Kick-off: motorized robot kit, upright figure

A toy brand that sells online wants a robot kit for children of eight and up. One set of pieces builds four models: a tractor, a six-legged walker, a biped and an upright figure with a swinging head. This project is the upright figure. Children will build it, take it apart and build it again, and the brand wants few parcels back.

What we need:
- 50,000 kits a year. It is a low-priced toy, so cost decides between two answers that both work.
- At most 165 mm tall and 160 g with its cell.
- It runs on one AA cell (1.5 V, up to 14.5 mm across and 50.5 mm long), changed without tools.
- It crosses a smooth floor by itself, at 1.5 m a minute or more at top speed, while the head swings.
- Three speeds, chosen by hand. The slowest is no more than half the fastest.
- It stands on a surface that slopes 5 degrees any way.
- Children will hold it still while it runs. Nothing may break, and the slow end of the drive must bear 0.05 N m.
- A coin or wire across any open contact must not overheat the cell.
- It survives a fall of 0.7 m from a table.
- The builder uses no liquid glue, no solder and no tool but a small screwdriver.
- It must pass ASTM F963, EN 71 and IEC 62115.

The maker moulds small plastic toys. Its tools are family moulds, one for each colour, and side-moving steel is costly, so use it only where a piece can't do without. Factory labour stretches to soldering and closing a few small units, not to building the toy.

# The design

**What the floor and the child ask of the drive**

I budget 125 g, but the pieces add up to about 138 g, so I size for 138 g, or 1.35 N. A foot that turns flat on the floor on a ring of 17 mm radius, at a friction of 1, needs 1.35 × 17 = 23 mN m. The other load case is the held toy: 50 mN m at the slow end of the drive, for as long as the child likes.

**Walking on two wheels and a heavy head**

Cranked legs would need a crank, a link and a guide on each side, and feet wide enough to overlap under the body. Instead the figure stands on two flat wheels, which turn opposite ways about nearly upright axes. It pivots forward on the wheel that carries it, and then on the other.

The soles form a shallow V, each tilted 5 degrees, so only one lies flat. The swinging head shifts the weight between them. A crank of 5.5 mm works a link that pivots 15.7 mm away, so the link swings asin(5.5/15.7) = 20.5 degrees each way. The head sits 36 mm from the pivot and moves 12.6 mm each way. With the cell inside, it weighs about 45 g and shifts the centre of mass by 12.6 × 45/138 = 4.1 mm. With the cell in the body it would shift only about 2 mm.

The centre of mass is some 68 mm up, so a lean of 5 degrees carries it 5.9 mm over the standing wheel. The head brings it back to 1.8 mm from the middle. That sole ends 1.3 mm from the middle, so the figure would never tip. I therefore let each wheel rock 2.5 degrees sideways under its beam, on two skids and as far as a stop. The lean halves to 3.0 mm, and the head now carries the weight past the middle. The margin is small, so the motor stands opposite the gears to balance them.

The feet turn at 15/25 = 0.6 of the output, or 108 degrees in each half turn. The body's middle is 19.4 mm from each wheel's axis, so a turn covers up to 2 × 2 × 19.4 × sin 54° = 63 mm.

**Slow enough not to fall**

The head must not swing fast enough to build up the rocking. I estimate that this begins at about 50 rpm, which is still to be tested, so top speed is 36 rpm. From a 7,000 rpm motor that takes 197 to 1.

A worm would save gears. At an efficiency of about 0.4, followed by three spur meshes at 0.88, it gives 0.7 × 197 × 0.27 = 37 mN m, less than the 50 mN m of the held toy, which would drag the motor toward a stall. Six spur meshes give 0.7 × 197 × 0.46 = 64 mN m. Walking needs 23 × 0.6 = 14 mN m at the output.

A resistor would slow the motor but also take its torque, so the speeds are changed by gears. Five compound gears of 33 and 27 teeth zigzag down two pins. A 56-tooth gear slides along the output to the first, third or fifth, which gives 36, 24 and 16 rpm. The tooth ends are pointed, so they find mesh with the motor off. A knob on the chest carries the fork, and its wings click over four springs moulded in the selector plate.

The gearbox's gears are acetal of module 0.5, and the compound ones run with 0.1 mm of play on 2 mm steel pins.

**Letting go when held**

A stalled motor gives roughly 3 mN m, which the gears would turn into 3 × 197 × 0.46 = 270 mN m, over five times the rated load. So the sliding gear is also a clutch. The noses of its two springs lie in the flutes of a nylon sleeve on the shaft, and ride out at about 50 mN m. Because it is the last stage, the limit is the same at every speed. By estimate the moulds' scatter can lower it to 39 mN m, still well above what walking needs, or raise it to 69, which the pieces must bear too.

The shaft is 3 mm hexagon bar of lead-free mild steel. At its 2.7 mm grooves the stress is 16 × 50/(π × 2.7³) = 13 MPa. The sleeve is moulded on it, and its 5.4 mm journals turn in the shells.

**Joints that a child can undo**

The neck, the arms, the pupils and the idle wheel snap on one kind of split pin, 3.75 mm thick (3.85 at the shoulders), with barbs of 4.3 mm that are ramped both ways. Hexagon sockets have 0.1 mm of play and grip by crush ribs, which take up the moulds' scatter. One link serves as both brows and both upper arms, and the two foot beams are alike.

**A cell that swings**

The battery box is the head. Two ribs stop a full-length cell at most 1 mm behind its seat, so a fall doesn't flatten the spring. The switch is a plug with two brass blades: pushed home it runs, lifted 4 mm it is off. When the plug is out, its socket is open to coins, so a resettable fuse that holds 1.2 A sits between the cell's plus contact and the socket. The motor draws about 0.3 A.

Two 1.2 mm wires arc behind the head into the back of the body. They turn round a post in the plug and round a screw's boss in the body, so a pull doesn't reach the solder.

**What the moulds ask for**

At 50,000 kits a year the body, limbs and gears are moulded: ABS for what shows, acetal for the gearbox. The body parts on its seam into two shells with 1.4 mm walls, held by three tapping screws. Deep walls have 0.55 degrees of draft. Windows for the pins' barbs run right through the pieces, so plain steel forms the undercuts. Only the battery box has a slide, at its front, because its eye pegs stand sideways. A second one at its back would form only plain walls, so the back and both ends lean in by 0.14 mm instead and leave the mould without it. The contacts are stamped from spring steel, and the white discs are cut from self-adhesive film.

**Building and service**

The factory solders the wires and the fuse, closes the plug and stakes the contacts. The builder sets the pins, the motor and the five speed gears in the lower shell, adds the output with its selector, then the other gears and the grille, and screws on the upper shell. Then come the crank gear and foot pinion, the feet and legs, the arms, the neck link and the head, and last the plug. To change the cell, the box pulls off its lid by two finger notches. A screwdriver frees the latch between the foot beams.

**Check against the brief**

- Height: met, at most 148 mm as the head swings.
- Mass: met by estimate, 138 g.
- AA cell, changed by hand: met as drawn, but to be tested with the shield that the contacts need. The cradle is 14.9 mm wide for a cell of 14.5, and from the plus contact to the stops there is 50.3 + 1 = 51.3 mm for one of 50.5.
- Pace: to be tested. Without slip it is 36 × 63 mm = 2.3 m a minute.
- Crossing a floor: missed by estimate, as the figure circles.
- Three speeds: met. The slowest is 0.45 of the fastest.
- Slope of 5 degrees: to be tested. I expect about 15 degrees sideways but only 7 fore and aft.
- Bearing 0.05 N m, and being held: to be tested. The shaft is at 13 MPa, but the crank pin and the clutch's wear are unproven.
- Shorted contacts: missed with the lid off, when a wire can reach the plus contact ahead of the fuse. The box needs an insulating shield over that contact and the fuse's tab on it, with only a hole for the cell's button. The cell must then go in at a slant, button first. At the plug's socket the fuse guards the cell, to be tested.
- The fall and the three standards: to be tested.
- No liquid glue or solder, and one screwdriver: met.
- Built and rebuilt by children: missed by estimate. The eyes and brows go on too stiffly, and the crush ribs flatten with use, so their grip must be tried over many builds.
- Side-moving steel: met. Only the battery box needs it, one slide for its eye pegs.
- Cost: not costed. The pieces, the moulds and the factory's work must be priced before release.

The main weakness is direction. The figure walks along a curve, by estimate 10 to 70 degrees a turn, which changes with friction and play. Even at 10 degrees a turn it closes a circle at most 36 × 63/π = 720 mm across, so it doesn't cross a floor. A straight course would take feet with more pieces, so I ask the buyer: may the figure circle, or may its feet cost more? The eyes and brows are also stiff to push on, by estimate about 70 N, and the tightest must be twisted on. The crush ribs in the eye gears' holes must therefore be made smaller.

**Still to be done**

The model that follows has none of this yet, and all four hold up its release for moulds:

1. Fit the shield, and try it with a wire and with the longest cell.
2. Get the buyer's answer, and redraw the feet if circling won't do.
3. Ease the eye gears' ribs, and let children try the fit.
4. Price the pieces, the moulds and the factory's work.

design.py (build123d, millimetres) builds the pieces and their assembly, and ends with product, the parts list, where each made piece names the folder of its shop programs. Its other words: bodies: what moves as one, the first standing still; joins: how the copies of a body hold; joints: a tree, each at 0 in the pose drawn; holds_by: the pair that keeps a setting, or hand, or load; flexible: thin and springy; stops: copies that meet at the end of a range; loops: pins that close a linkage; couples: gears, screws, belts and cables; followers: pushed along until they touch; cables: drawn only; order: each copy with the way it comes from, and how far; show: about six seconds of the product at work; set: formed after fitting; comes_out: pulls right out; along: threaded on before the wire is fixed; limbs: a latch, tab or flap that bends as part of its piece; yearly: how many are made in a year; spec: the ratings, loads, sizes and flows of such a product; drives: what moves each axis. Part 1 of 3:

FILE: design.py
"""Four-mode motorized robot kit, built as the upright figure with the swinging head."""
import math
from functools import cache

from build123d import *


# Places on the robot are given upright: x = 0 amid the chest, y = 0 on the chest, z = 0 at the body's seam.
# The robot's left is +x. A single X, Y or Z of a symmetric shape is its half size; a pair runs from one end to the other.

# Moulding and fits
DRAFT, DEEP_DRAFT, SHUT_DRAFT = 1, 0.55, 2.3  # small pieces, deep walls, steel that shuts on steel
WALL, RIB, COVE = 1.4, 1.2, 0.7  # COVE rounds the inside corners between walls
PLAY, FLOAT, END_PLAY, LEAD = 0.1, 0.05, 0.15, 0.3  # side play, play of what locates, room behind a barb, lead-in
PIN_PRESS, SNUG = 0.02, 0.05  # press fits: of the trapped gear pins, and of a round peg between crush ribs
CRUSH, CRUSH_R, CRUSH_L = 0.2, 0.4, 1.6  # crush ribs: their press fit, their radius, their length in a socket that drives

# The kit's split pin, its socket, and its plain and hexagon studs
PIN_D, PIN_L, PIN_SLIT, PIN_FLAT = 3.75, 5.6, (0.9, 1), 1.6  # the slit widens from root to tip
BARB_D, BARB_W, BARB_L, BARB_CREST, BARB_RAMP = 4.3, 1.8, 1, 0.6, 35  # catch and crest under the tip; slope of the barb's back
BARB_REACH, POST_REACH = 2.35, 2.85  # of the windows that free the barbs, from the pin's axis
SOCKET_D, SOCKET_MOUTH = 3.9, 4.9
PEG_HOLE, STUD_AF, STUD_L, STUD_HOLE = 4.2, 4.6, 3, 2.4

# Body: the tractor's cab, on its side
BODY_X, BODY_Y, BODY_Z = 35, 62, 25
CORNER_R, NOSE_R, BEVEL, CHEST_BEVEL_X, END_BEVEL_Y = 3, 4.5, 2.9, 26.6, 26
BAY_X, BAY_Y, BAY_Z = 17, 33, 13.2  # where the battery box lies in the other models
BAY_REBATE = 0.5  # at the seam: the bay's edges lean, where the mould's halves shut on each other
DOCK_X, DOCK_Y, DOCK_Z = -4.9, 52, 7.3  # where the switch plug lies in the other models
NOTCH_W, NOTCH_Z, GUIDE_X = 5.2, 17.5, 30.5  # the way in for the box's two pegs
CATCH_BITE, CATCH_W = 0.25, 2.6  # the two ribs that the pegs snap behind
HUMP_X, HUMP_H, HUMP_Z = -23, 3.3, 5
WIRE_SLIT, WIRE_X, WIRE_D, WIRE_GRIP = (-13, -4), -10.5, 1.2, 1  # slit in the hump; one wire, and the gap that pinches it
SCREEN_X, SCREEN_Y, SCREEN_R, SCREEN_DEPTH = -23, (37, 55), 2.5, 0.7
GRILLE_Y, GRILLE_Z, GRILLE_R, GRILLE_BAND, LOUVRES = (8.5, 37.5), (8.5, 11.8), 2, 4.8, 4
GRILLE_PLAY, GRILLE_BACK, GRILLE_TABS, GRILLE_TAB_Z, GRILLE_TAB_T = 0.15, -1.1, (14, 26), 13, (-1.4, -0.2)
POST_X, SHORT_POST_Y, NECK_Y, POST_D, POST_H = 30, 6, 33.7, 6.8, 6.5
AXLE_Y = 18  # output shaft, tall posts, shoulders and hips
SPARE_SOCKET = (26, 54.5)
HIP_Z, PAD_Z, PAD_PROUD = 19, (8, 23), 0.15  # shoulders above the seam and hips below it
SHOULDER_D, SHOULDER_SLIT = 3.85, (1.3, 1.7)  # the shoulder's split pin is shorter than the others, so its prongs are thinner
SHOULDER_PAD, HIP_PAD, HANGER_L, HANGER_W, HANGER_T = 6, 13.4, 13, 5.4, 1.4
HANGER_PIN, HANGER_PITCH, HANGER_FLAT = 3.2, 6.6, 1.2
SCREWS = ((-17, 6.3), (-20, 54), (12.2, 31.4))
SCREW_L, SCREW_PILOT, SCREW_CLEAR, SCREW_BOSS, SCREW_WELL, SCREW_TUBE = 9.5, 1.8, 2.5, 4.4, 4.5, 6.4
SPIGOT_Z, SCREW_Z = (-13.6, -12.4), -10.9  # tubes of the upper shell reach down to short bosses of the lower

# Speed selector
PLATE_X, PLATE_Z, PLATE_T, PLATE_TONGUE, PLATE_TONGUE_Y = 10, 11.8, 1.2, 1, (1.6, 2.7)
SLOT_X, RAIL_W, RAIL_H = 2, 1.1, 0.35
FLAP_X, FLAP_Z, FLAP_GAP, FLAP_NOTCH, DOT_X, TICK_X = 6.2, 6.7, 1.2, 2.1, -5.1, (-9.4, -7.7)
GUARD_X, GUARD_D, GUARD_Z, GUARD_SUNK = 6.3, 3, 17.3, 0.6
SHIFT, STACK_Z = 4.2, 0.6  # from one speed to the next, and the place of speed 2
KNOB_X, KNOB_TIP_X, KNOB_Z, KNOB_H, KNOB_FINS, KNOB_STEM, POINTER_X, POINTER_Z = 3.5, 2.9, 5.6, 4.9, 5, 4.7, 4.8, 1.8
DETENT_T, DETENT_H, DETENT_BUMP, DETENT_RAMP, WING_T = 1.1, 2.2, 0.35, 40, 1.5  # four springs behind the plate's slits
TINE_X, TINE_R, TINE_Z, TINE_RELIEF = 3, 6.3, (7.1, 6.3), 0.5  # the tines' outer faces at root and tip

# Gearbox: 197, 294 and 440 to 1, so that even at top speed the head swings too slowly to pump up the figure's rocking
MODULE, FACE, WEB, TOOTH_POINT = 0.5, 1.8, 1.2, 0.6
MOTOR_TEETH, REDUCER_TEETH, STEP_TEETH, SLIDER_TEETH = 8, (42, 16), (33, 27), 56  # wheel and pinion of a compound gear
SMALL_TOOTH, MATE_TOOTH = (0.5, 0.8, 1.35), (-0.5, 1.2)  # shift, addendum, dedendum: the small pinions and their wheels
REDUCERS, STEP_GEARS = 3, 5
IDLER_WAY, FIRST_WAY, MOTOR_WAY = 80, 26, 16  # from each gear pin to the next; the motor stands opposite the gears and weighs against them
GEAR_PIN_D, GEAR_PIN_L, GEAR_BORE, GEAR_HUB, HUB_PROUD = 2, (26, 26, 16), 2.1, 4, 0.15
PILLAR_R, PILLAR_T, PILLAR_LAND = 3.2, 1, 1.7
GATE_AT, GATE_D, GATE_ROOM = 3, 1.2, 0.5  # the gears' gates lie in the recess of the web; a small pinion ends so far short of its hub, to clear them
TRANSFER_Z = 7.9  # underside of the transfer gear's wheel
SLIDER_FACE, SLIDER_L, SLIDER_HUB, JAW_X, JAW_RIB = 2.2, 8.8, 11, 2.2, 8.3
CLUTCH_L, CLUTCH_Y, CLUTCH_T, CLUTCH_H = 10, 4.9, 0.9, 3.8  # the sliding gear's two springs
NOSE_D, NOSE_DEPTH, FLUTES, FLUTE_FLANK = 2, 0.55, 4, 50  # their noses, and the sleeve's flutes that these lie in
SHAFT_AF, SHAFT_Z, SHAFT_GROOVE, SHAFT_GROOVE_Z = 3, 30.5, 2.7, (17, 19)
SLEEVE_OD, JOURNAL_D, JOURNAL_L = 8, 5.4, 4.6

# Motor: size 130, with a 100 nF disc across its tags
MOTOR_D, MOTOR_FLATS, MOTOR_L, MOTOR_CAP, MOTOR_Z = 20.1, 15.1, 25, 5, 7
MOTOR_BOSS, MOTOR_BOSS_H, MOTOR_SHAFT, MOTOR_SHAFT_L = 6.1, 1.6, 2, 9
TAG_X, TAG_L, TAG_W, TAG_T = 6.6, 3, 2, 0.4
MOTOR_PINION_Z, MOTOR_PINION_L, MOTOR_PINION_BORE, KNURL_D, KNURL_L = 12.3, 4, 1.95, 2.1, 3
CRADLE_X, CRADLE_Z, CRADLE_LIP, CLAMP_X = (3, -5.3), -7, 3.4, 4.5  # ribs of the lower shell, and of the upper
DISC_D, DISC_T, LEAD_D = 4, 1.8, 0.5

# Crank gear and neck link
FINE_MODULE, CRANK_TEETH, CRANK_THROW, CRANK_BOSS, CRANK_SOCKET = 0.6, 33, 5.5, 8, 5.5
CRANK_Z, CRANK_H, CRANK_TEETH_Z, CRANK_D, CRANK_BASE_D, CRANK_DISH_D, HUB_D = 25.7, 5.8, (2.5, 4.8), 21.6, 17.8, 15.4, 6.4
NECK_L, NECK_W, NECK_T, NECK_BOSS_D, NECK_BOSS_H = 36, 7.4, 5.8, 8, 9.7
NECK_SLOT, CROSS_X, CROSS_D, NECK_STUDS = (8.5, 27), 6.5, 8.2, (11, 22)

# Head: the battery box, from the underside of its lid
HEAD_X, HEAD_Y, HEAD_Z, LID_Z, HEAD_WALL, HEAD_CROWN = 32.6, 12.45, 18.6, 4.2, 1.3, 0.35
TONGUE_X, GRIP_X, GRIP_Z = 17.2, (7.2, 5.4), 3.1
LATCH_X, LATCH_W, LATCH_Z, LATCH_T, LEDGE, LATCH_BARB = 20.3, 5.4, 11.6, 1.1, 0.7, 0.5
RIDGE_X, RIDGE_Y, RIDGE_H, RIDGE_R = (-32.2, -11), 10.1, 3.1, 5
FEELER_X, FEELER_W, FEELER_Y = -23.5, 5.4, (4.8, 8.7)  # clips for the walker's feelers
TOWER_X, TOWER_Y, TOWER_Z, TOWER_FLARE = (-32.1, -21.5), 6.9, 25.9, 18
CELL_D, CELL_L, CELL_BUTTON, CELL_BUTTON_L = 14.3, 50.3, 5.1, 1.2  # IEC LR6 (AA)
CELL_Z, CELL_POCKET, SADDLES = 8.9, 14.9, (-10, 14)
CELL_STOP_Y, CELL_STOP_GAP, CELL_STOP_LEAD = 3.3, 1, 1  # two ribs behind the cell's base
STRIP_T, LEAF_T, STRIP_W, STRIP_R = 0.3, 0.2, 4, 1.2  # the cell's contacts, and the thinner one to the plug
STRIP_PEG, PLUS_PEGS, LEAF_PEGS, CEILING_END = 1.7, (15.5, 24), (-19.6, -13), -22
FUSE_X, FUSE_L, FUSE_BODY, FUSE_TAB, FUSE_LAP = 1, 22, (9, 5, 0.8), 0.125, 4  # strap PTC with nickel tabs
STAKE_D, STAKE_H = 3.4, 0.65
WING_W, WING_Z, WING_BITE, DOVETAIL_L = 7, (7.5, 13.5), 0.07, 1.5

# Switch plug, from the middle of its tongue on the tower's top
PLUG_X, PLUG_Y, PLUG_NECK, PLUG_CAP, PLUG_Z = -26.7, 6.8, 5.3, (-5.9, 7.2), (6.2, 14.1)
PLUG_GROOVE, PLUG_STEP, PLUG_WIRE_Z, PLUG_FLOOR = (8, 9.3), 0.7, 11.3, 3.4
PLUG_TONGUE, PLUG_TONGUE_L, PLUG_PEG, PLUG_PEG_AT, PLUG_NOSE = (1.8, 1.8), 11.3, 1.4, (2.2, 2.1), 15
PLUG_POST, PLUG_POST_D = (0.9, 9.9), 3.2  # the wires take a turn round it
PLUG_OFF, PLUG_CLICK = 4, -8  # lifted by PLUG_OFF, it hangs in the leaves by the notches of its plastic nose
BLADE_T, BLADE_X, BLADE_L, BLADE_HEAD, BLADE_TAG_Z = 0.6, (0.5, 2.1), 6, 3.9, 6.2

# Eyes
EYE_X, EYE_Z, EYE_TEETH, EYE_T, EYE_TEETH_T = 29.1, 21.1, 52, 5.7, 2.5
EYE_RIM, EYE_TREADS, EYE_TREAD, EYE_DISH, EYE_BOSS_H, EYE_FLOOR = 15.4, 30, 0.4, (13.3, 14.3), 4.4, 1.1
EYE_HOLES_R, EYE_BOSS_D, EYE_MOUTH, EYE_PIN_L = 10.6, 6.9, 1, 5.4
EYE_RELIEF = 2.8  # so far from the back the three holes are eased, and only their ribs grip
PUPIL_OFF, PUPIL_D, PUPIL_T, PUPIL_BEVEL, PUPIL_DOME, PUPIL_TURN = 5.7, 15.7, 3.4, 1.4, 0.3, 45
PUPIL_SLOT_R, PUPIL_SLOT_W = (1.75, 3.1), 2.2
FILM_T, DISC_HOLE, BROW_SLOPE = 0.1, 6.8, 32

# Link (upper arms and brows), forearm and elbow clip
LINK_L, LINK_W, LINK_T, LINK_LAND, LINK_PEG, LINK_PEG_L = 23.8, 7, 5.1, 3.3, 21.3, (2.5, 5)  # side peg: shoulder, tip
HOOK_L, HOOK_T, HOOK_D, HOOK_PIN, SNAP = 7.8, 2.6, 6, 3.2, 0.35
FOREARM_PITCH, FOREARM_W, FOREARM_T, FOREARM_BOSS, FOREARM_HOLE, LABEL = 12, 7.4, 5.3, 9.4, 7, (17.6, 4.2, 4.6)  # label: place, length, width
FORK_L, FORK_W, FORK_Z = 9.9, 7, (-4.5, -1.1)
CLIP_D, CLIP_T, CLIP_HEAD, CLIP_RIB, CLIP_STEP = 6, 5.9, 5.4, 5.5, 0.8
ARM_GAP, ARM_RAISE = 0.15, {1: 23, -1: 43}  # left and right arm, forward from hanging
ARM_SWING = (73, -6)  # from the hand on the eye to the elbow clip on the leg's hanger

# Legs and feet; a foot's sizes are from the middle of its wheel's sole
LEG_W, LEG_T, LEG_Z, ARCH_Z, ARCH_Y, TENON_Y, TENON_T = 13.4, 5, (-16.7, -40), -35, 2.3, (3.4, 5.2), 2.8
LEG_SLIT, TENON_CATCH = (1.1, 8.6), 6.7  # the slit lies between the tongues, the catch above the sole
FOOT_X, FOOT_Z, FOOT_TILT = 19.4, -55.2, 5
WHEEL_H, WHEEL_R, WHEEL_EDGE, SOLE_R, SOLE_T = 5, 17, 0.8, 18.3, (0.8, 1.1)  # the sole's flange, at its rim and at the drum
DISH_R, DISH_Z, WHEEL_DISC, WHEEL_BOSS_AT, WHEEL_BOSS_Z = 15.9, 3.3, 30, (5.2, 0), 0.4
LUGS, LUG_R, LUG_W, LUG_Z, LUG_WALL, LUG_HOLLOW = 18, 20.5, (3.5, 2.3), (1.6, 4.6), 0.95, 0.9  # width at root and tip; underside at the tip, top
KEY_AF, KEY_L, WHEEL_HUB_Z, AXLE_HUB = 3.2, 3.2, 7, 4.4  # the hexagon in each wheel, and the top of its hub
WHEEL_ROCK, SKID_Y, ROCK_STOP_X = 2.5, 7, -12  # each wheel rocks sideways on two skids, as far as its stop
BEAM_W, BEAM_Z, BEAM_END, BEAM_NOTCH_Z, TOE_X, TOE_PITCH, TOES = 16, (5.7, 11), 21.3, 7.8, 10.8, 2.7, 3
TENON_X, GUSSET, BEAM_POCKET_X = 18.8, 3, 11  # along the beam
BEAM_TAB_Y, BEAM_TAB_H, BEAM_TAB_L, BEAM_CATCH = (3.6, 4.8), 2.4, 9.6, 7.4
FOOT_MODULE, PINION_TEETH, FOOT_TEETH = 0.9, 15, 25
FOOT_GEAR_Z, FOOT_GEAR_D, FOOT_DISH_D = (11.6, 12.6, 15.6), 24.8, 18.2  # levels: underside, flange, top
PINION_Z, PINION_D, SLEEVE_D = (-25.3, -28.8, -38.9, -39.8, -42.8), 15.8, (5.6, 6.7)  # levels: neck, sleeve, flange (two), end


def sin(degrees):
    return math.sin(math.radians(degrees))


def cos(degrees):
    return math.cos(math.radians(degrees))


def tan(degrees):
    return math.tan(math.radians(degrees))


def toward(start, distance, degrees):
    return start[0] + distance * cos(degrees), start[1] + distance * sin(degrees)


def centres(first, second):
    return MODULE * (first + second) / 2


AXLE = (0, AXLE_Y)
STEP_PIN = toward(AXLE, centres(SLIDER_TEETH, STEP_TEETH[0]), 180)
IDLER_PIN = toward(STEP_PIN, centres(*STEP_TEETH), IDLER_WAY)
FIRST_PIN = toward(IDLER_PIN, centres(*REDUCER_TEETH), FIRST_WAY)
MOTOR_AT = toward(FIRST_PIN, centres(REDUCER_TEETH[0], MOTOR_TEETH), MOTOR_WAY)
GEAR_PINS = (STEP_PIN, IDLER_PIN, FIRST_PIN)
STEP_Z = [STACK_Z + SHIFT - FACE / 2 - k * SHIFT / 2 for k in range(STEP_GEARS)]  # undersides of their wheels
REDUCER_Z = [TRANSFER_Z + (REDUCERS - k) * SHIFT / 2 for k in range(REDUCERS)]
HUB_L, TRANSFER_HUB_L = SHIFT - FACE - PLAY, TRANSFER_Z - STEP_Z[1] - FACE - PLAY
STACK_SINK = 2 * PLAY  # the first pin's short stack stands so much lower, as the tall one beside it sinks by its hubs' play
STACK_FEET = [z - HUB_L - FLOAT for z in (STEP_Z[-1], STEP_Z[-2], REDUCER_Z[-1] - STACK_SINK)]  # of the gears on each pin
STACK_TOPS = [z + FACE + PLAY for z in (STEP_Z[0], REDUCER_Z[1], REDUCER_Z[0])]
GEAR_PIN_Z = [(foot + top - length) / 2 for foot, top, length in zip(STACK_FEET, STACK_TOPS, GEAR_PIN_L)]
TINE_GAP, KNOB_BACK = SLIDER_L / 2 + END_PLAY, PLAY + PLATE_T + FLOAT
SLOT_END, SELECTOR_TOP = STACK_Z - SHIFT - KNOB_STEM, STACK_Z + SHIFT + TINE_Z[0]
CEILING = BODY_Z - WALL
PLATE_CROWN = PLATE_Z * tan(SHUT_DRAFT) / 2  # the selector plate is so much wider at the seam, and narrower at its ends
LIMB_X = BODY_X + PAD_PROUD + PLAY  # inner face of arms and legs
HEAD_CEILING, HEAD_INSIDE = HEAD_Z - HEAD_WALL, HEAD_X - HEAD_WALL - 0.2
STRIP_X = HEAD_INSIDE - PLAY - FLOAT / 2 - STRIP_T / 2
CELL_BASE = STRIP_X - STRIP_T / 2 - CELL_L
EYE_PEGS = [(side * (EYE_X - EYE_HOLES_R * cos(60)), EYE_Z - EYE_HOLES_R * sin(60)) for side in (1, -1)]
NOTCH_Y, PEG_SEAT_X = [BAY_Y - x for x, _ in EYE_PEGS], BAY_X + END_PLAY + HEAD_Z - EYE_PEGS[0][1]  # the same pegs, with the box in the bay
POSTS = [(side * POST_X, AXLE_Y) for side in (1, -1)] + [(0, NECK_Y)]
SHORT_POSTS = [(side * POST_X, SHORT_POST_Y) for side in (1, -1)]
ALONG_X = Plane.YZ  # sketch x, y, normal = y, z, x
ALONG_Y = Plane(origin=(0, 0, 0), x_dir=(1, 0, 0), z_dir=(0, 1, 0))  # sketch x, y, normal = x, -z, y
CUT = Mode.SUBTRACT


# ---------------------------------------------------------------- features that the pieces share

def polygon(points):
    return Face(Wire.make_polygon(points))


def symmetric(points):
    """A half outline, closed by its mirror image across the second axis."""
    return [*points, *[(-u, v) for u, v in points[::-1] if u]]


class Pad(BasePartObject):
    """A sketch extruded from z0 to z1. Its walls lean in by draft on the way."""

    def __init__(self, sketch, z0, z1, draft=0, mode=Mode.ADD):
        solids = [Solid.extrude(face.moved(Pos(0, 0, z0)), (0, 0, z1 - z0)) for face in sketch.faces()]
        if draft:
            neutral = Plane((0, 0, z0), z_dir=(0, 0, z1 - z0))
            solids = [s.draft([f for f in s.faces() if abs(f.normal_at().Z) < 0.5], neutral, draft) for s in solids]
        super().__init__(Part(solids), mode=mode)


class Block(BasePartObject):
    """A box that has its size at z0. Its sides -x, +x, -y, +y lean in toward z1, by one draft or by four."""

    def __init__(self, x0, x1, y0, y1, z0, z1, draft=0, mode=Mode.ADD):
        a, b, c, d = (abs(z1 - z0) * tan(angle) for angle in (draft if isinstance(draft, tuple) else [draft] * 4))
        (x0, x1), (y0, y1) = sorted((x0, x1)), sorted((y0, y1))
        near = [(x0, y0, z0), (x1, y0, z0), (x1, y1, z0), (x0, y1, z0)]
        far = [(x0 + a, y0 + c, z1), (x1 - b, y0 + c, z1), (x1 - b, y1 - d, z1), (x0 + a, y1 - d, z1)]
        sides = [[near[k - 1], near[k], far[k], far[k - 1]] for k in range(4)]
        super().__init__(Part([Solid(Shell([polygon(p) for p in (near, far, *sides)]))]), mode=mode)


class Turned(BasePartObject):
    """A profile of (radius, z) revolved about z."""

    def __init__(self, profile, mode=Mode.ADD):
        super().__init__(Part([Solid.revolve(polygon([(r, 0, z) for r, z in profile]), 360, Axis.Z)]), mode=mode)


class Rod(Turned):
    """A boss, peg or hole of diameter d at z0, drafted toward z1. mouth flares it at z0, tip chamfers it at z1."""

    def __init__(self, d, z0, z1, draft=0, mouth=0, tip=0, mode=Mode.ADD):
        way, r0, r1 = math.copysign(1, z1 - z0), d / 2, d / 2 - abs(z1 - z0) * tan(draft)
        start = [(r0 + mouth, z0), (r0, z0 + way * mouth)] if mouth else [(r0, z0)]
        end = [(r1, z1 - way * tip), (r1 - tip, z1)] if tip else [(r1, z1)]
        super().__init__([(0, z0), *start, *end, (0, z1)], mode=mode)


class Profile(BasePartObject):
    """A polygon of the other two coordinates, extruded along x or y from a to b."""

    def __init__(self, axis, points, a, b, mode=Mode.ADD):
        face = polygon([(a, u, z) if axis == "x" else (u, a, z) for u, z in points])
        super().__init__(Part([Solid.extrude(face, (b - a, 0, 0) if axis == "x" else (0, b - a, 0))]), mode=mode)


def hexagon(across_flats):
    return polygon([toward((0, 0), across_flats / 2 / cos(30), 30 + 60 * k) for k in range(6)])


def hexagon_hole(across_flats, z0, z1):
    """With a lead-in at z0."""
    Pad(hexagon(across_flats), z0, z1, mode=CUT)
    Pad(hexagon(across_flats + 2 * LEAD), z0, z0 + math.copysign(LEAD, z1 - z0), 45, mode=CUT)


def crush_ribs(d, z0, z1, lead=0):
    """Three round the wall of a hole, from z0 to z1. They flatten on a peg or stud of size d, and take up the moulds' scatter."""
    with PolarLocations((d - CRUSH) / 2 + CRUSH_R, 3):
        Rod(2 * CRUSH_R, z1, z0, tip=lead)


def drive_socket(across_flats, z0, z1):
    """For a hexagon that is pushed in by hand at z0 and stops at z1. The walls guide and drive it; only the ribs at the bottom grip."""
    hexagon_hole(across_flats + PLAY, z0, z1)
    crush_ribs(across_flats, z1 + math.copysign(CRUSH_L, z0 - z1), z1, CRUSH)


@cache
def hexagon_stud():
    with BuildPart() as stud:
        Pad(hexagon(STUD_AF), 0, STUD_L, DEEP_DRAFT)
        Rod(STUD_AF / cos(30) + PLAY, 0, STUD_L, tip=0.6, mode=Mode.INTERSECT)
        Rod(STUD_HOLE, STUD_L, 0, DRAFT, mode=CUT)
    return stud.part


def behind_barbs(length, mode):
    """All that lies under the ramps on the backs of a split pin's barbs. The socket's edge meets them BARB_L under the tip."""
    edge = math.sqrt(SOCKET_D ** 2 - BARB_W ** 2) / 2
    ramp = [(x, length - BARB_L + (x - edge) * tan(BARB_RAMP)) for x in (0, BARB_D)]
    Profile("y", symmetric([*ramp, (BARB_D, -BODY_Z)]), -BARB_D, BARB_D, mode=mode)


@cache
def split_pin(length=PIN_L, slit=PIN_SLIT, d=PIN_D):
    """Stands on z = 0. Its two prongs spring along x. The barbs are ramped both ways, so the kit comes apart again by hand."""
    root, tip = slit
    with BuildPart() as pin:
        Turned([(0, 0), (BARB_D / 2, 0), (BARB_D / 2, length - BARB_CREST), (PIN_D / 2 - 0.15, length), (0, length)])
        Block(-BARB_D, BARB_D, -BARB_W / 2, BARB_W / 2, 0, length, mode=Mode.INTERSECT)
        behind_barbs(length, CUT)
        Rod(d, 0, length, DEEP_DRAFT, tip=0.2 + (d - PIN_D) / 2)
        Profile("y", symmetric([(root / 2 - LEAD, 0), (root / 2, LEAD), (tip / 2, length)]), -d, d, mode=CUT)
    return pin.part


@cache
def barb_windows(depth, length=PIN_L, reach=BARB_REACH):
    """The two windows under a split pin's barbs, down to depth below its foot."""
    half = BARB_W / 2 + FLOAT
    with BuildPart() as windows:
        with PolarLocations(0, 2):
            Block(PIN_FLAT, reach, -half, half, length - BARB_CREST, -depth, (-DEEP_DRAFT, -SHUT_DRAFT, -SHUT_DRAFT, -SHUT_DRAFT))
        behind_barbs(length, Mode.INTERSECT)
    return windows.part


def socket(z_in, z_ledge, z_out):
    """The stepped hole for a split pin that enters at z_in."""
    Rod(SOCKET_D + FLOAT, z_in, z_ledge, DEEP_DRAFT, mouth=LEAD, mode=CUT)
    Rod(SOCKET_MOUTH, z_ledge, z_out, -DRAFT, mode=CUT)


@cache
def gear_outline(module, teeth, shift=0, tip=1, depth=1.25, thinned=0.05):
    """Involute teeth of 20 degrees, the first on +x. Each is thinned by half the backlash."""
    pitch = module * teeth / 2
    base, top, root = pitch * cos(20), pitch + module * (tip + shift), pitch - module * (depth - shift)
    low = max(base, root)
    on_pitch = (module * (math.pi / 2 + 2 * shift * tan(20)) - thinned) / (2 * pitch) + tan(20) - math.radians(20)

    def flank(r, tooth, side):
        pressure = math.acos(base / max(r, base))
        return toward((0, 0), r, 360 * tooth / teeth + side * math.degrees(on_pitch - math.tan(pressure) + pressure))

    edges, radii = [], (low, (low + top) / 2, top)
    for k in range(teeth):
        edges += [Edge.make_three_point_arc(*(flank(r, k, -1) for r in radii)),
                  Edge.make_line(flank(top, k, -1), flank(top, k, 1)),
                  Edge.make_three_point_arc(*(flank(r, k, 1) for r in radii[::-1]))]
        gap = [flank(low, k, 1), flank(root, k, 1), flank(root, k + 1, -1), flank(low, k + 1, -1)]
        gap = gap if low - root > FLOAT else [gap[0], gap[-1]]
        edges += [Edge.make_line(a, b) for a, b in zip(gap, gap[1:])]
    return Face(Wire(edges))


def gear_pocket(teeth, z0, z1):
    """The ring that is cored out between a gear's hub and its rim."""
    outer, inner, lean = MODULE * (teeth / 2 - 1.25) - RIB, GEAR_HUB / 2, abs(z1 - z0) * tan(DRAFT)
    Turned([(inner, z0), (outer, z0), (outer - lean, z1), (inner + lean, z1)], mode=CUT)


def point_teeth(teeth, face):
    """Roofs both ends of each tooth of a wheel that lies about z = 0, so that two wheels turn each other into mesh."""
    root, tip = MODULE * (teeth / 2 - 1.25) - PLAY, MODULE * (teeth / 2 + 1) + PLAY
    with BuildPart() as roof:
        for side in (1, -1):
            for end in (1, -1):
                corner = [(FLOAT / 2, face / 2), (TOOTH_POINT, face / 2), (TOOTH_POINT, face / 2 - TOOTH_POINT)]
                Profile("x", [(side * y, end * z) for y, z in corner], root, tip)
    with PolarLocations(0, teeth):
        add(roof.part, mode=CUT)


# ---------------------------------------------------------------- body

@cache
def cab(inset):
    """The upper half of the body, or what lies inset under its skin."""
    bevel, top = BEVEL + inset * math.sqrt(2), BODY_Z + 1
    with BuildPart() as half:
        with BuildSketch() as plan:
            with Locations((0, BODY_Y / 2)):
                Rectangle(2 * (BODY_X - inset), BODY_Y - 2 * inset)
            fillet(plan.vertices().group_by(Axis.X)[0], NOSE_R - inset)
            fillet(plan.vertices().group_by(Axis.X)[-1], CORNER_R - inset)
        Pad(plan.sketch, 0, BODY_Z - inset, DEEP_DRAFT)
        Profile("x", [(-1, top - 2 - bevel), (bevel + 1, top), (-1, top)], -CHEST_BEVEL_X - inset, CHEST_BEVEL_X + inset, mode=CUT)
        Profile("x", [(BODY_Y + 1, top - 2 - bevel), (BODY_Y - bevel - 1, top), (BODY_Y + 1, top)], -BODY_X, BODY_X, mode=CUT)
        for side in (1, -1):
            edge = side * (BODY_X + 1)
            Profile("y", [(edge, top - 2 - bevel), (edge - side * (bevel + 2), top), (edge, top)], END_BEVEL_Y - inset, BODY_Y, mode=CUT)
        with BuildPart():  # hump on the tractor's roof
            crest, slope = BODY_Y + HUMP_H - inset, (DOCK_Z - HUMP_Z) / HUMP_H
            with BuildSketch() as hump:
                Polygon((HUMP_X + inset - 3, BODY_Y - 3), (DOCK_X + 1, BODY_Y - 3), (DOCK_X + 1, crest), (HUMP_X + HUMP_H, crest), align=None)
            Pad(hump.sketch, 0, DOCK_Z - inset, DRAFT)
            flank = DOCK_Z - inset * math.hypot(1, slope)
            Profile("x", [(BODY_Y - 1, flank + slope), (BODY_Y + 4, flank - 4 * slope), (BODY_Y + 4, flank + slope)], HUMP_X - 4, 0, mode=CUT)
    return half.part


def coved(cores):
    """Rooms with rounded inside corners, from cores that are smaller by COVE all round."""
    return Part([core.offset_3d([], COVE) for core in cores.solids()])


def grille_height(y):
    return GRILLE_Z[0] + (GRILLE_Z[1] - GRILLE_Z[0]) * (y - GRILLE_Y[0]) / (GRILLE_Y[1] - GRILLE_Y[0])


def grille_outline(inset=0):
    """x along the body's y, y along its z."""
    with BuildSketch() as outline:
        ends = (GRILLE_Y[0] + inset, GRILLE_Y[1] - inset)
        front, back = (y + way * height * tan(SHUT_DRAFT) for y, way, height in zip(ends, (1, -1), GRILLE_Z))  # the ends lean from the seam
        half = [(y, grille_height(y) - inset) for y in (back, front)]
        Polygon((ends[1], 0), *half, (ends[0], 0), *[(y, -z) for y, z in half[::-1]], align=None)
        fillet(outline.vertices().group_by(Axis.X)[1], GRILLE_R - inset)
    return outline.sketch


def screen_plan(grown=0):
    with BuildSketch() as plan:
        with Locations((SCREEN_X + grown, SCREEN_Y[0] - grown)):
            RectangleRounded(BODY_X, SCREEN_Y[1] - SCREEN_Y[0] + 2 * grown, SCREEN_R + grown, align=(Align.MAX, Align.MIN))
    return plan.sketch


@cache
def shell_rooms():
    """Gearbox, battery bay and plug dock, with the walls between them."""
    cove, grow = COVE / cos(DEEP_DRAFT), -DEEP_DRAFT
    with BuildPart() as cores:
        add(cab(WALL + COVE))
        with BuildPart(mode=CUT):
            Block(DOCK_X - RIB - cove, BAY_X, DOCK_Y - RIB - cove, 2 * BODY_Y, 0, BODY_Z, grow)
            Block(DOCK_X + cove, BODY_X, DOCK_Y + cove, 2 * BODY_Y, 0, BODY_Z, (DEEP_DRAFT, 0, DEEP_DRAFT, 0), mode=CUT)
            Block(BAY_X - RIB - cove, BAY_X + cove, -1, BODY_Y + 1, 0, BODY_Z, grow)
    return coved(cores.part)


@cache
def shell_openings():
    """The openings along a shell's seam: battery bay with the notches for the box's pegs, plug dock, selector, wires and grille."""
    out, lean, crest = 1, DEEP_DRAFT, BODY_Y + HUMP_H
    with BuildPart() as grille:
        with Locations(ALONG_X):
            Pad(grille_outline(), -BODY_X - out, -BODY_X + SCREEN_DEPTH + RIB + LEAD)
        Block(-BODY_X - out, 0, 0, BODY_Y, 0, GRILLE_Z[1] + out, (3, 0, 0, 0), mode=Mode.INTERSECT)
    with BuildPart() as openings:
        Block(BAY_X, BODY_X + out, -out, BODY_Y + out, 0, BAY_Z, (lean, 3, 3, 3))
        for span, leans in (((-out, BAY_REBATE), (3, lean)), ((BODY_Y - BAY_REBATE, BODY_Y + out), (lean, 3))):
            Block(BAY_X - BAY_REBATE, BAY_X + out, *span, 0, BAY_Z, (SHUT_DRAFT, 0, *leans))
        for y in NOTCH_Y:
            Block(BODY_X - WALL - 0.6, BODY_X + 0.6, y - NOTCH_W / 2, y + NOTCH_W / 2, BAY_Z - 1, NOTCH_Z, 3)
        Block(DOCK_X, BAY_X + 2, DOCK_Y, crest + out, 0, DOCK_Z, (3, 3, lean, 3))
        window = PLATE_X + PLATE_CROWN + END_PLAY
        Block(-window, window, -2, WALL + 0.2, 0, PLATE_Z + PLAY, (SHUT_DRAFT, SHUT_DRAFT, 3, 0))
        Block(*WIRE_SLIT, BODY_Y - 3, crest + out, 0, WIRE_D + PLAY, 3)
        add(grille.part)
    return openings.part


@cache
def post_windows():
    with BuildPart() as windows:
        with Locations(*[(x, y, BODY_Z + POST_H) for x, y in POSTS]):
            add(barb_windows(POST_H + WALL + COVE, reach=POST_REACH))
        with Locations(*[(x, y, BODY_Z) for x, y in SHORT_POSTS]):
            add(barb_windows(WALL + COVE))
    return windows.part


def bay_ribs():
    """Beside the way of the box's pegs: a guide, and the catches that they snap behind. The front catch is a spring, the rear one is stiff."""
    reach = (PEG_HOLE + RIB) / 2
    x, beside = PEG_SEAT_X + math.sqrt(reach ** 2 - (reach - CATCH_BITE) ** 2), reach - CATCH_BITE
    with BuildSketch() as ribs:
        with Locations((GUIDE_X, NOTCH_Y[0] + NOTCH_W / 2)):
            Rectangle(RIB, CATCH_W, align=(Align.CENTER, Align.MIN))
        with Locations((x + (CATCH_W - RIB) / 2, NOTCH_Y[0] - beside)):
            SlotOverall(CATCH_W, RIB)
        with Locations((x, NOTCH_Y[1] + beside + CATCH_W / 2)):
            SlotCenterToCenter(CATCH_W, RIB, rotation=90)
    return ribs.sketch


@cache
def shell():
    """What both halves of the body share, as the upper one has it."""
    grow = -DEEP_DRAFT
    with BuildPart() as half:
        add(cab(0))
        with BuildPart() as guards:  # ribs above and below the selector
            with Locations((GUARD_X, GUARD_SUNK), (-GUARD_X, GUARD_SUNK)):
                Rod(GUARD_D, PLATE_Z - 1, GUARD_Z, DRAFT)
            fillet(guards.edges().group_by(Axis.Z)[-1], RIB)
        with BuildPart(mode=CUT):  # the room inside, less its walls and ribs
            add(shell_rooms())
            with BuildPart(mode=CUT):  # the wall follows the windscreen's recess
                Pad(screen_plan(RIB), 0, BODY_Z, grow)
                add(coved(cab(SCREEN_DEPTH + RIB + COVE)), mode=CUT)
            for side in (1, -1):  # grooves for the selector plate
                edge, back = PLATE_X + PLATE_TONGUE + 0.7, PLATE_TONGUE_Y[1] + 0.2
                Block(side * edge, side * (edge + RIB), 0, back + RIB, 0, BODY_Z, grow, mode=CUT)
                Block(side * (PLATE_X - 0.2), side * (edge + 0.5), back, back + RIB, 0, BODY_Z, grow, mode=CUT)
                Block(side * (PLATE_X - 0.2), side * (edge + 0.5), 0, back + 0.5, PLATE_Z + 0.2, BODY_Z, grow, mode=CUT)
            for y in GRILLE_TABS:  # notched ribs behind the grille's tabs
                behind = WALL - BODY_X - GRILLE_TAB_T[0] + PLAY
                Block(-BODY_X, behind + RIB, y - RIB / 2, y + RIB / 2, GRILLE_TAB_Z + PLAY, BODY_Z, grow, mode=CUT)
                Block(behind, behind + RIB, y - RIB / 2, y + RIB / 2, GRILLE_TAB_Z + PLAY, GRILLE_TAB_Z - 2, DEEP_DRAFT, mode=CUT)
            Pad(bay_ribs(), BAY_Z + LEAD, BODY_Z, grow, mode=CUT)
            with Locations(AXLE):
                Rod(JOURNAL_D + 2 * WALL, BODY_Z - JOURNAL_L + PLAY, BODY_Z, -DRAFT, mode=CUT)
            with Locations(SPARE_SOCKET):
                Rod(SOCKET_MOUTH + 2, BODY_Z - PIN_L + BARB_L + PLAY, BODY_Z, -DRAFT, mode=CUT)
        add(shell_openings(), mode=CUT)
        with BuildPart(mode=CUT):  # the windscreen is only a recess for its label
            Pad(screen_plan(), 0, BODY_Z + 1, grow)
            add(cab(SCREEN_DEPTH), mode=CUT)
        with Locations(AXLE):
            Rod(JOURNAL_D + 0.15, BODY_Z - JOURNAL_L + PLAY, BODY_Z, mouth=LEAD, mode=CUT)
        with Locations(SPARE_SOCKET):
            Rod(SOCKET_D + FLOAT, BODY_Z, CEILING - PIN_L, DEEP_DRAFT, mouth=LEAD, mode=CUT)
        with Locations(*POSTS):
            add(post_shoulder())
        with Locations(*[(x, y, BODY_Z + POST_H) for x, y in POSTS], *[(x, y, BODY_Z) for x, y in SHORT_POSTS]):
            add(split_pin())
        add(post_windows(), mode=CUT)
    return half.part


@cache
def post_shoulder():
    with BuildPart() as shoulder:
        Rod(POST_D, BODY_Z + POST_H, BODY_Z, -DEEP_DRAFT)
        Block(-POST_REACH - PLAY, POST_REACH + PLAY, -POST_D, POST_D, BODY_Z + POST_H, BODY_Z, -DEEP_DRAFT, mode=Mode.INTERSECT)
    return shoulder.part


def limb_pad(width, way):
    """On each end wall, the pad that an arm (way 1) or a leg (way -1) bears on."""
    with Locations(AXLE):  # it is proudest at the joint, where the mould parts
        with PolarLocations(0, 2):
            Block(BODY_X - 0.8, BODY_X + PAD_PROUD, -width / 2, width / 2, way * HIP_Z, way * PAD_Z[0], (0, DEEP_DRAFT, -3, -3))
            Block(BODY_X - 0.8, BODY_X + PAD_PROUD, -width / 2, width / 2, way * HIP_Z, way * PAD_Z[1], (0, 6, 3, 3))


def stepped_rib(depth, z_root, z_seat, z_tip):
    """Stands beside a flat of the motor. Its step bears on the motor's end."""
    flat = MOTOR_FLATS / 2 + FLOAT
    with BuildPart() as rib:
        Block(-RIB / 2, RIB / 2, flat - CRADLE_LIP, flat + depth, z_tip, z_root, -DEEP_DRAFT)
        Block(-RIB, RIB, 0, flat, z_seat, z_tip, mode=CUT)
    return rib.part


def motor_ribs(z_root, z_seat, z_tip, places, front):
    """At each place along the motor's flats: two stepped ribs, and a rib on the nearer round side."""
    grow = -DEEP_DRAFT
    with Locations(MOTOR_AT):
        for x in places:
            for turn, depth in ((0, 5), (180, front)):
                with Locations(Pos(x, 0) * Rot(0, 0, turn)):
                    add(stepped_rib(depth, z_root, z_seat, z_tip))
            turn, depth = (0, 1) if x > 0 else (180, 2.2)  # to the bay's wall, or to the first gear pin's pillar
            with Locations(Rot(0, 0, turn) * Pos(MOTOR_D / 2 + PLAY, 0)):
                Block(0, depth, -RIB / 2, RIB / 2, z_tip, z_root, grow)
    Block(DOCK_X - RIB / 2, BAY_X, DOCK_Y - RIB / 2, BODY_Y, -BODY_Z, BODY_Z, mode=CUT)


def shoulder_pin():
    """A ridge behind each barb presses the prong in, and its spring keeps the arm where it is put."""
    catch = PLAY + (LINK_T + LINK_LAND) / 2 + FLOAT
    with BuildPart() as pin:
        Rod(SHOULDER_D, -0.5, 0)
        add(split_pin(catch + BARB_L, SHOULDER_SLIT, SHOULDER_D))
        with PolarLocations((SOCKET_D + CRUSH) / 2 - CRUSH_R, 2):
            Rod(2 * CRUSH_R, catch - 1, catch + LEAD)
    return pin.part


def pillar(z, root, seat_d, seat_z):
    """Three thin ribs that hold an end of a gear pin. Only their small land touches the gear's hub."""
    way, flare = math.copysign(1, root - z), PILLAR_R + 1
    with BuildPart() as ribs:
        with PolarLocations(0, 3):
            Block(0, PILLAR_R, -PILLAR_T / 2, PILLAR_T / 2, z, root, -DEEP_DRAFT)
        Turned([(0, z), (PILLAR_LAND, z), (flare, z + way * (flare - PILLAR_LAND)), (flare, root), (0, root)], mode=Mode.INTERSECT)
        Rod(seat_d, z, seat_z, mouth=0.2, mode=CUT)
    return ribs.part

def make_upper_shell():
    with BuildPart() as upper:
        add(shell())
        limb_pad(SHOULDER_PAD, 1)
        add(shell_openings(), mode=CUT)
        with Locations(*[Plane((side * (LIMB_X - PLAY), AXLE_Y, HIP_Z), x_dir=(0, 1, 0), z_dir=(side, 0, 0)) for side in (1, -1)]):
            add(shoulder_pin())
        with BuildPart():  # ribs
            motor_ribs(BODY_Z, MOTOR_Z + 2 * PLAY, MOTOR_Z - 6, [CLAMP_X], 2.5)
            Block(-RIB / 2, RIB / 2, 0, 4, SELECTOR_TOP, BODY_Z, -DEEP_DRAFT)  # stops the selector at speed 3
            x, y = SCREWS[-1]
            Block(x, BAY_X - RIB / 2, y - 2, y + 2, LEAD, BODY_Z, -DEEP_DRAFT)  # joins this screw's tube to the wall
            add(cab(WALL / 2), mode=Mode.INTERSECT)
        for pin, top, foot, length, way in zip(GEAR_PINS, STACK_TOPS, GEAR_PIN_Z, GEAR_PIN_L, (IDLER_WAY, FIRST_WAY, MOTOR_WAY)):
            add(pillar(top, CEILING + PLAY, GEAR_PIN_D + FLOAT, foot + length + LEAD).moved(Pos(*pin) * Rot(0, 0, way + 60)))
        with Locations(*SCREWS):
            Rod(SCREW_TUBE, SPIGOT_Z[0], CEILING + PLAY, -DEEP_DRAFT)
            Rod(SCREW_WELL, SCREW_Z, BODY_Z, -DEEP_DRAFT, mode=CUT)
            Rod(SCREW_CLEAR, SPIGOT_Z[1], SCREW_Z, mode=CUT)
            Rod(SCREW_BOSS + END_PLAY, *SPIGOT_Z, mouth=0.2, mode=CUT)
    return upper.part


def make_lower_shell():
    with BuildPart() as lower:
        add(shell().mirror(Plane.XY))
        limb_pad(HIP_PAD, -1)
        add(shell_openings().mirror(Plane.XY), mode=CUT)
        with Locations(*[Pos(*AXLE, -HIP_Z) * Rot(0, 0, turn) * ALONG_X.offset(LIMB_X).location for turn in (0, 180)]):
            add(hanger())
        with BuildPart():  # motor cradle
            motor_ribs(-BODY_Z, MOTOR_Z - MOTOR_L, CRADLE_Z, CRADLE_X, WALL)
            x, y = SCREWS[-1]
            Block(x, BAY_X - RIB / 2, y - RIB / 2, y + RIB / 2, SPIGOT_Z[0] - LEAD, -BODY_Z, -DEEP_DRAFT)  # ties this screw's boss to the wall
            add(cab(WALL / 2).mirror(Plane.XY), mode=Mode.INTERSECT)
        for pin, z, foot, way in zip(GEAR_PINS, STACK_FEET, GEAR_PIN_Z, (IDLER_WAY, FIRST_WAY, MOTOR_WAY)):
            add(pillar(z, -CEILING - PLAY, GEAR_PIN_D - PIN_PRESS, foot).moved(Pos(*pin) * Rot(0, 0, way + 60)))
        with Locations(*SCREWS):
            Rod(SCREW_BOSS, SPIGOT_Z[0], -CEILING - PLAY, -DEEP_DRAFT)
            Rod(SCREW_BOSS, *SPIGOT_Z, tip=LEAD)
            Rod(SCREW_PILOT, SPIGOT_Z[1], -CEILING, DEEP_DRAFT, mouth=LEAD, mode=CUT)
    return lower.part


@cache
def hanger():
    """Two pins under an oval head. Their round sides stand in the leg, whose tongues catch on their flat tops."""
    with BuildPart() as part:
        with BuildSketch() as pins:
            with GridLocations(HANGER_PITCH, 0, 2, 1):
                Circle(HANGER_PIN / 2)
                Rectangle(HANGER_PIN, HANGER_PIN, align=(Align.CENTER, Align.MIN))
            with Locations((0, HANGER_FLAT)):
                Rectangle(HANGER_L, HANGER_PIN, align=(Align.CENTER, Align.MIN), mode=CUT)
        Pad(pins.sketch, -0.5, LEG_T + 0.5)
        with BuildSketch() as head:
            SlotOverall(HANGER_L, HANGER_W)
        Pad(head.sketch, LEG_T + PLAY, LEG_T + PLAY + HANGER_T)
        fillet(part.edges().group_by(Axis.Z)[-1], LEAD)
    return part.part


def make_grille():
    """In the tractor's nose. z is outward from the wall's inner face, x along the body's y, y along its z."""
    y0 = GRILLE_Y[0] + GRILLE_PLAY + PLAY
    pitch = (GRILLE_Y[1] - GRILLE_BAND - y0) / LOUVRES
    with BuildPart() as grille:
        Pad(grille_outline(GRILLE_PLAY), GRILLE_BACK, WALL - PLAY)
        for k in range(LOUVRES):
            low, high = y0 + RIB + k * pitch, y0 + (k + 1) * pitch
            half = grille_height(low) - WALL - LEAD
            Profile("y", [(low, WALL), (high, WALL), (high, 0.1), (low + 2, 0.1)], -half, half, mode=CUT)
        for y in GRILLE_TABS:
            for side in (1, -1):
                Block(y - 1.5, y + 1.5, side * (grille_height(y) - 1), side * GRILLE_TAB_Z, *GRILLE_TAB_T)
    return grille.part


DETENTS = [(side, end) for side in (1, -1) for end in (1, -1)]
DETENT_X, DETENT_ROOT = FLAP_X + FLOAT, FLAP_Z + FLAP_GAP
WING_X = DETENT_X - END_PLAY
BUMP_X = WING_X - DETENT_BUMP


@cache
def plate_slits():
    """Round the two flaps, with a notch in front of each detent's bump."""
    front, back = -RAIL_H, PLATE_TONGUE_Y[0]
    with BuildPart() as slits:
        with Locations((0, 0, STACK_Z)):
            for side, end in DETENTS:
                Block(side * FLAP_X, side * (FLAP_X + FLAP_GAP), front, back, 0, end * DETENT_ROOT)
                Block(side * (SLOT_X + RAIL_W), side * FLAP_X, front, PLAY + PLATE_T, end * FLAP_Z, end * DETENT_ROOT)
                with Locations(ALONG_Y.location * Pos(side * (FLAP_X + PLAY / 2), end * SHIFT / 2)):
                    Rod(FLAP_NOTCH, front, back)
        Block(-FLAP_X - FLAP_GAP, FLAP_X + FLAP_GAP, front, back, -PLATE_Z, PLATE_Z, mode=Mode.INTERSECT)
    return slits.part


def plate_outline():
    with BuildSketch() as outline:
        Polygon(*symmetric([(PLATE_X - PLATE_CROWN, -PLATE_Z), (PLATE_X + PLATE_CROWN, 0), (PLATE_X - PLATE_CROWN, PLATE_Z)]), align=None)
        fillet([corner for corner in outline.vertices() if abs(corner.Y) > PLAY], 0.5)
    return outline.sketch


def make_selector_plate():
    """Origin on the chest, amid the plate. The slot is open at the top, where the knob goes in."""
    back, rail, speeds = PLAY + PLATE_T, SLOT_X + RAIL_W, [STACK_Z + k * SHIFT for k in (-1, 0, 1)]
    foot, deep = PLAY + (DETENT_X - BUMP_X) / tan(DETENT_RAMP), PLATE_TONGUE_Y[0] + DETENT_H
    spring = [(DETENT_X + DETENT_T, DETENT_ROOT), (DETENT_X + DETENT_T, SHIFT / 2 - foot), (DETENT_X, SHIFT / 2 - foot), (BUMP_X, SHIFT / 2 - PLAY),
              (BUMP_X, SHIFT / 2 + PLAY), (DETENT_X, SHIFT / 2 + foot), (DETENT_X, DETENT_ROOT)]
    with BuildPart() as plate:
        with BuildSketch() as stems:
            add(plate_outline())
            Rectangle(4 * PLATE_X, 2 * (PLATE_Z - 0.6), mode=Mode.INTERSECT)
            Rectangle(2 * (PLATE_X - 1.4), 2 * PLATE_Z, mode=CUT)
        with Locations(ALONG_Y):
            Pad(plate_outline(), PLAY, back)
            Pad(stems.sketch, back, PLATE_TONGUE_Y[1])
        for side in (1, -1):
            Block(side * (PLATE_X - 1), side * (PLATE_X + PLATE_TONGUE), *PLATE_TONGUE_Y, -PLATE_Z + 0.6, PLATE_Z - 0.6)
            Block(side * SLOT_X, side * rail, PLAY - RAIL_H, back, -PLATE_Z, PLATE_Z)
        add(plate_slits(), mode=CUT)
        Block(-SLOT_X, SLOT_X, -1, back, SLOT_END, PLATE_Z, mode=CUT)
        with Locations((0, 0, STACK_Z)):  # the knob's wings click over the bumps of these springs
            for side, end in DETENTS:
                Profile("y", [(side * x, end * z) for x, z in spring], PLATE_TONGUE_Y[0], deep)
                Block(side * DETENT_X, side * (PLATE_X - 1), back - PLAY, deep, end * DETENT_ROOT, end * (DETENT_ROOT + RIB))
        for z in speeds:  # a dot and a tick for each speed, without its number
            with Locations(ALONG_Y.location * Pos(DOT_X, -z)):
                Rod(1.2, PLAY, PLAY - RAIL_H, 35)
            Block(*TICK_X, 0, PLAY + 0.2, z - 0.25, z + 0.25, mode=CUT)
    return plate.part


@cache
def selector_fork():
    """Two tines, which bear on the ends of the sliding gear's hub close to the shaft."""
    spine, clear, pad, bore = KNOB_BACK + WING_T + 2 * PLAY, TINE_GAP + TINE_RELIEF, AXLE_Y - TINE_R, SLEEVE_OD / 2 + LEAD
    outline = [(spine, clear - 2), (spine + 2, clear), (pad - TINE_RELIEF, clear), (pad, TINE_GAP), (AXLE_Y, TINE_GAP), (AXLE_Y, TINE_Z[1]),
               (pad, TINE_Z[1]), (spine + 2, TINE_Z[0]), (KNOB_BACK, TINE_Z[0])]
    with BuildSketch() as plan:
        with Locations(AXLE):
            Circle(TINE_R)
            Circle(bore, mode=CUT)
            Rectangle(TINE_R, 2 * TINE_R, align=(Align.MAX, Align.CENTER), mode=CUT)
        Rectangle(2 * TINE_X, AXLE_Y - bore, align=(Align.CENTER, Align.MIN))
    with BuildPart() as fork:
        with Locations(ALONG_X):
            for reach in (TINE_R, -TINE_X):
                Pad(polygon(outline + [(y, -z) for y, z in outline[::-1]]), 0, reach, DEEP_DRAFT)
        Pad(plan.sketch, -PLATE_Z, PLATE_Z, mode=Mode.INTERSECT)
    return fork.part


def make_selector_knob():
    """Origin on the chest, amid the knob."""
    base, back = -RAIL_H, KNOB_BACK
    pitch, wing = (2 * KNOB_Z - RIB) / (KNOB_FINS - 1), SHIFT / 2 - PLAY - FLOAT / 2 - DETENT_BUMP / tan(DETENT_RAMP)
    with BuildPart() as knob:
        with BuildSketch() as side:  # seen along x
            with Locations((base - RIB / 2, 0)):
                Rectangle(RIB, 2 * KNOB_Z)
            with Locations((base - (KNOB_H + base) / 2, 0)):
                with GridLocations(0, pitch, 1, KNOB_FINS):
                    Rectangle(KNOB_H + base, RIB)
        with Locations(ALONG_X):
            for way in (1, -1):
                Pad(side.sketch, 0, way * KNOB_X, DEEP_DRAFT)
        Pad(polygon(symmetric([(KNOB_TIP_X, -KNOB_H), (KNOB_X, base - RIB - LEAD), (KNOB_X, 0)])), -KNOB_Z, KNOB_Z, mode=Mode.INTERSECT)
        Block(-RIB / 2, RIB / 2, -KNOB_H + 0.5, base - PLAY, -KNOB_Z + PLAY, KNOB_Z - PLAY)
        pointers = symmetric([(KNOB_X - 0.5, -POINTER_Z), (POINTER_X, 0), (KNOB_X - 0.5, POINTER_Z)])
        Profile("y", pointers, base - RIB + PLAY, base - PLAY)
        Block(-SLOT_X + PLAY, SLOT_X - PLAY, base - PLAY, back + PLAY, -KNOB_STEM, KNOB_STEM)
        add(selector_fork())
        with Locations(ALONG_X):  # the wings of the detent
            for way in (1, -1):
                Block(back + PLAY, back + PLAY + WING_T, -wing, wing, way * WING_X, way * (TINE_X - PLAY), (-DRAFT, -DRAFT, *[DETENT_RAMP - 90] * 2))
    return knob.part


# ---------------------------------------------------------------- gearbox

def motor_section(inset):
    with BuildSketch() as section:
        Circle(MOTOR_D / 2 - inset)
        Rectangle(MOTOR_D + 1, MOTOR_FLATS - 2 * inset, mode=Mode.INTERSECT)
    return section.sketch


def make_motor():
    with BuildPart() as motor:
        Pad(motor_section(0), 0, MOTOR_CAP - MOTOR_L)
        fillet(motor.edges().group_by(Axis.Z)[-1], 0.9)
        Pad(motor_section(0.5), MOTOR_CAP - MOTOR_L, -MOTOR_L)
        Rod(MOTOR_BOSS, -MOTOR_L - TAG_L / 2, MOTOR_BOSS_H)
        Rod(MOTOR_SHAFT + 0.04, MOTOR_BOSS_H, -2.6, mode=CUT)
        with Locations((TAG_X, 0), (-TAG_X, 0)):
            Block(-TAG_T / 2, TAG_T / 2, -TAG_W / 2, TAG_W / 2, -MOTOR_L, -MOTOR_L - TAG_L)
    return motor.part


def make_motor_shaft():
    with BuildPart() as shaft:
        Rod(MOTOR_SHAFT, -2.5, MOTOR_SHAFT_L, tip=0.2)
        with PolarLocations(KNURL_D / 2 - 0.15, 10):  # straight knurl, which bites into the pinion
            Rod(0.3, MOTOR_SHAFT_L - 0.5 - KNURL_L, MOTOR_SHAFT_L - 0.5)
    return shaft.part


def make_capacitor():
    with BuildPart() as capacitor:
        Rod(DISC_D, -DISC_T / 2, DISC_T / 2)
        fillet(capacitor.edges().filter_by(GeomType.CIRCLE), 0.6)
        with Locations(ALONG_X):
            Rod(LEAD_D, TAG_T / 2 - TAG_X, TAG_X - TAG_T / 2)
    return capacitor.part


def make_motor_pinion():
    with BuildPart() as pinion:
        Pad(gear_outline(MODULE, MOTOR_TEETH, *SMALL_TOOTH), 0, MOTOR_PINION_L)
        Rod(MOTOR_PINION_BORE, 0, MOTOR_PINION_L, mouth=0.2, mode=CUT)
    return pinion.part


def gear_web(teeth):
    """Recesses a wheel's top between hub and rim. The stub of the gate stands in the recess."""
    gear_pocket(teeth, FACE, WEB)
    with Locations((GATE_AT, 0)):
        Rod(GATE_D, WEB, FACE)


def gear_hub(length):
    """Under a compound gear's pinion. It stands proud of the teeth, and takes the end thrust."""
    Rod(GEAR_HUB, GATE_ROOM - length, -length)
    Rod(GEAR_BORE, -length, FACE, mouth=0.2, mode=CUT)


def step_pinion(length, turn=0):
    """Under a wheel, cored out round its hub."""
    with Locations(Rot(0, 0, turn)):
        Pad(gear_outline(MODULE, STEP_TEETH[1]), 0, HUB_PROUD - length)
    gear_pocket(STEP_TEETH[1], HUB_PROUD - length, 0)
    gear_hub(length)


def make_reduction_gear():
    """Three of these zigzag down two pins from the motor. Like the other compound gears, it has its wheel on z = 0 and its pinion below."""
    with BuildPart() as gear:
        Pad(gear_outline(MODULE, REDUCER_TEETH[0], *MATE_TOOTH), 0, FACE)
        gear_web(REDUCER_TEETH[0])
        Pad(gear_outline(MODULE, REDUCER_TEETH[1], *SMALL_TOOTH), 0, GATE_ROOM - HUB_L)
        gear_hub(HUB_L)
    return gear.part


def make_transfer_gear():
    """From the last reduction gear to the first step gear."""
    with BuildPart() as gear:
        Pad(gear_outline(MODULE, REDUCER_TEETH[0], *MATE_TOOTH), 0, FACE)
        gear_web(REDUCER_TEETH[0])
        step_pinion(TRANSFER_HUB_L, STEP_ANGLE + 180 - REDUCER_ANGLE)
    return gear.part


def make_step_gear():
    """Five of these zigzag down two pins. Each pair lowers the speed by a third."""
    with BuildPart() as gear:
        Pad(gear_outline(MODULE, STEP_TEETH[0]), 0, FACE)
        with Locations((0, 0, FACE / 2)):
            point_teeth(STEP_TEETH[0], FACE)
        gear_web(STEP_TEETH[0])
        step_pinion(HUB_L)
    return gear.part


NOSE_Y = SLEEVE_OD / 2 - NOSE_DEPTH + NOSE_D / 2


def make_sliding_gear():
    """Slides on the clutch sleeve to the first, third or fifth step gear; two stiff jaws guide it.
    It is also the overload clutch: the noses of its two springs lie in the sleeve's flutes, and ride out of them."""
    window = CLUTCH_Y + CLUTCH_T + RIB
    with BuildPart() as gear:
        with Locations(Rot(0, 0, SLIDER_ANGLE - SHAFT_ANGLE + 180 / FLUTES)):
            Pad(gear_outline(MODULE, SLIDER_TEETH), -SLIDER_FACE / 2, SLIDER_FACE / 2)
            point_teeth(SLIDER_TEETH, SLIDER_FACE)
        with BuildSketch() as jaws:
            Circle(SLIDER_HUB / 2)
            Rectangle(SLIDER_HUB, 2 * (CLUTCH_Y - 1), mode=Mode.INTERSECT)
            Rectangle(2 * JAW_RIB, WALL + PLAY)
            Rectangle(2 * JAW_X, SLIDER_HUB, mode=CUT)
            Circle(SLEEVE_OD / 2 - LEAD, mode=CUT)
        with BuildSketch() as windows:
            with GridLocations(0, CLUTCH_Y + window - 1, 1, 2):
                RectangleRounded(2 * CLUTCH_L, window - CLUTCH_Y + 1, 0.45)
            Rectangle(2 * JAW_X, 2 * CLUTCH_Y)
        with BuildSketch() as springs:
            with PolarLocations(0, 2):
                with Locations((0, CLUTCH_Y)):
                    Rectangle(2 * (CLUTCH_L + 1), CLUTCH_T, align=(Align.CENTER, Align.MIN))
                with Locations((0, NOSE_Y)):
                    Circle(NOSE_D / 2)
        Pad(windows.sketch, -SLIDER_FACE / 2, SLIDER_FACE / 2, mode=CUT)
        Pad(springs.sketch, -CLUTCH_H / 2, CLUTCH_H / 2)
        with BuildPart():
            for way in (1, -1):
                Pad(jaws.sketch, 0, way * SLIDER_L / 2, DEEP_DRAFT)
        with BuildPart(mode=CUT):
            for way in (1, -1):
                Rod(SLEEVE_OD + END_PLAY, way * SLIDER_L / 2, 0, mouth=0.2)
            Block(-JAW_X + PLAY, JAW_X - PLAY, -CLUTCH_Y, CLUTCH_Y, -SLIDER_L, SLIDER_L, mode=CUT)
    return gear.part


def make_gear_pin(length):
    with BuildPart() as pin:
        Rod(GEAR_PIN_D, 0, length)
        chamfer(pin.edges().filter_by(GeomType.CIRCLE), 0.2)
    return pin.part


@cache
def make_output_shaft():
    """Its two ends are alike, so the crank gear fits on either. The grooves key it in the clutch sleeve."""
    corner, groove, (near, far) = SHAFT_AF / 2 / cos(30) + PLAY, SHAFT_GROOVE / 2, SHAFT_GROOVE_Z
    half = [(groove, SHAFT_Z), (corner, SHAFT_Z - corner + groove), (corner, far), (groove, far), (groove, near), (corner, near)]
    with BuildPart() as shaft:
        with BuildSketch():
            RegularPolygon(SHAFT_AF / 2 / cos(30), 6)
        extrude(amount=SHAFT_Z, both=True)
        Turned([(0, SHAFT_Z), *half, *[(r, -z) for r, z in half[::-1]], (0, -SHAFT_Z)], mode=Mode.INTERSECT)
    return shaft.part
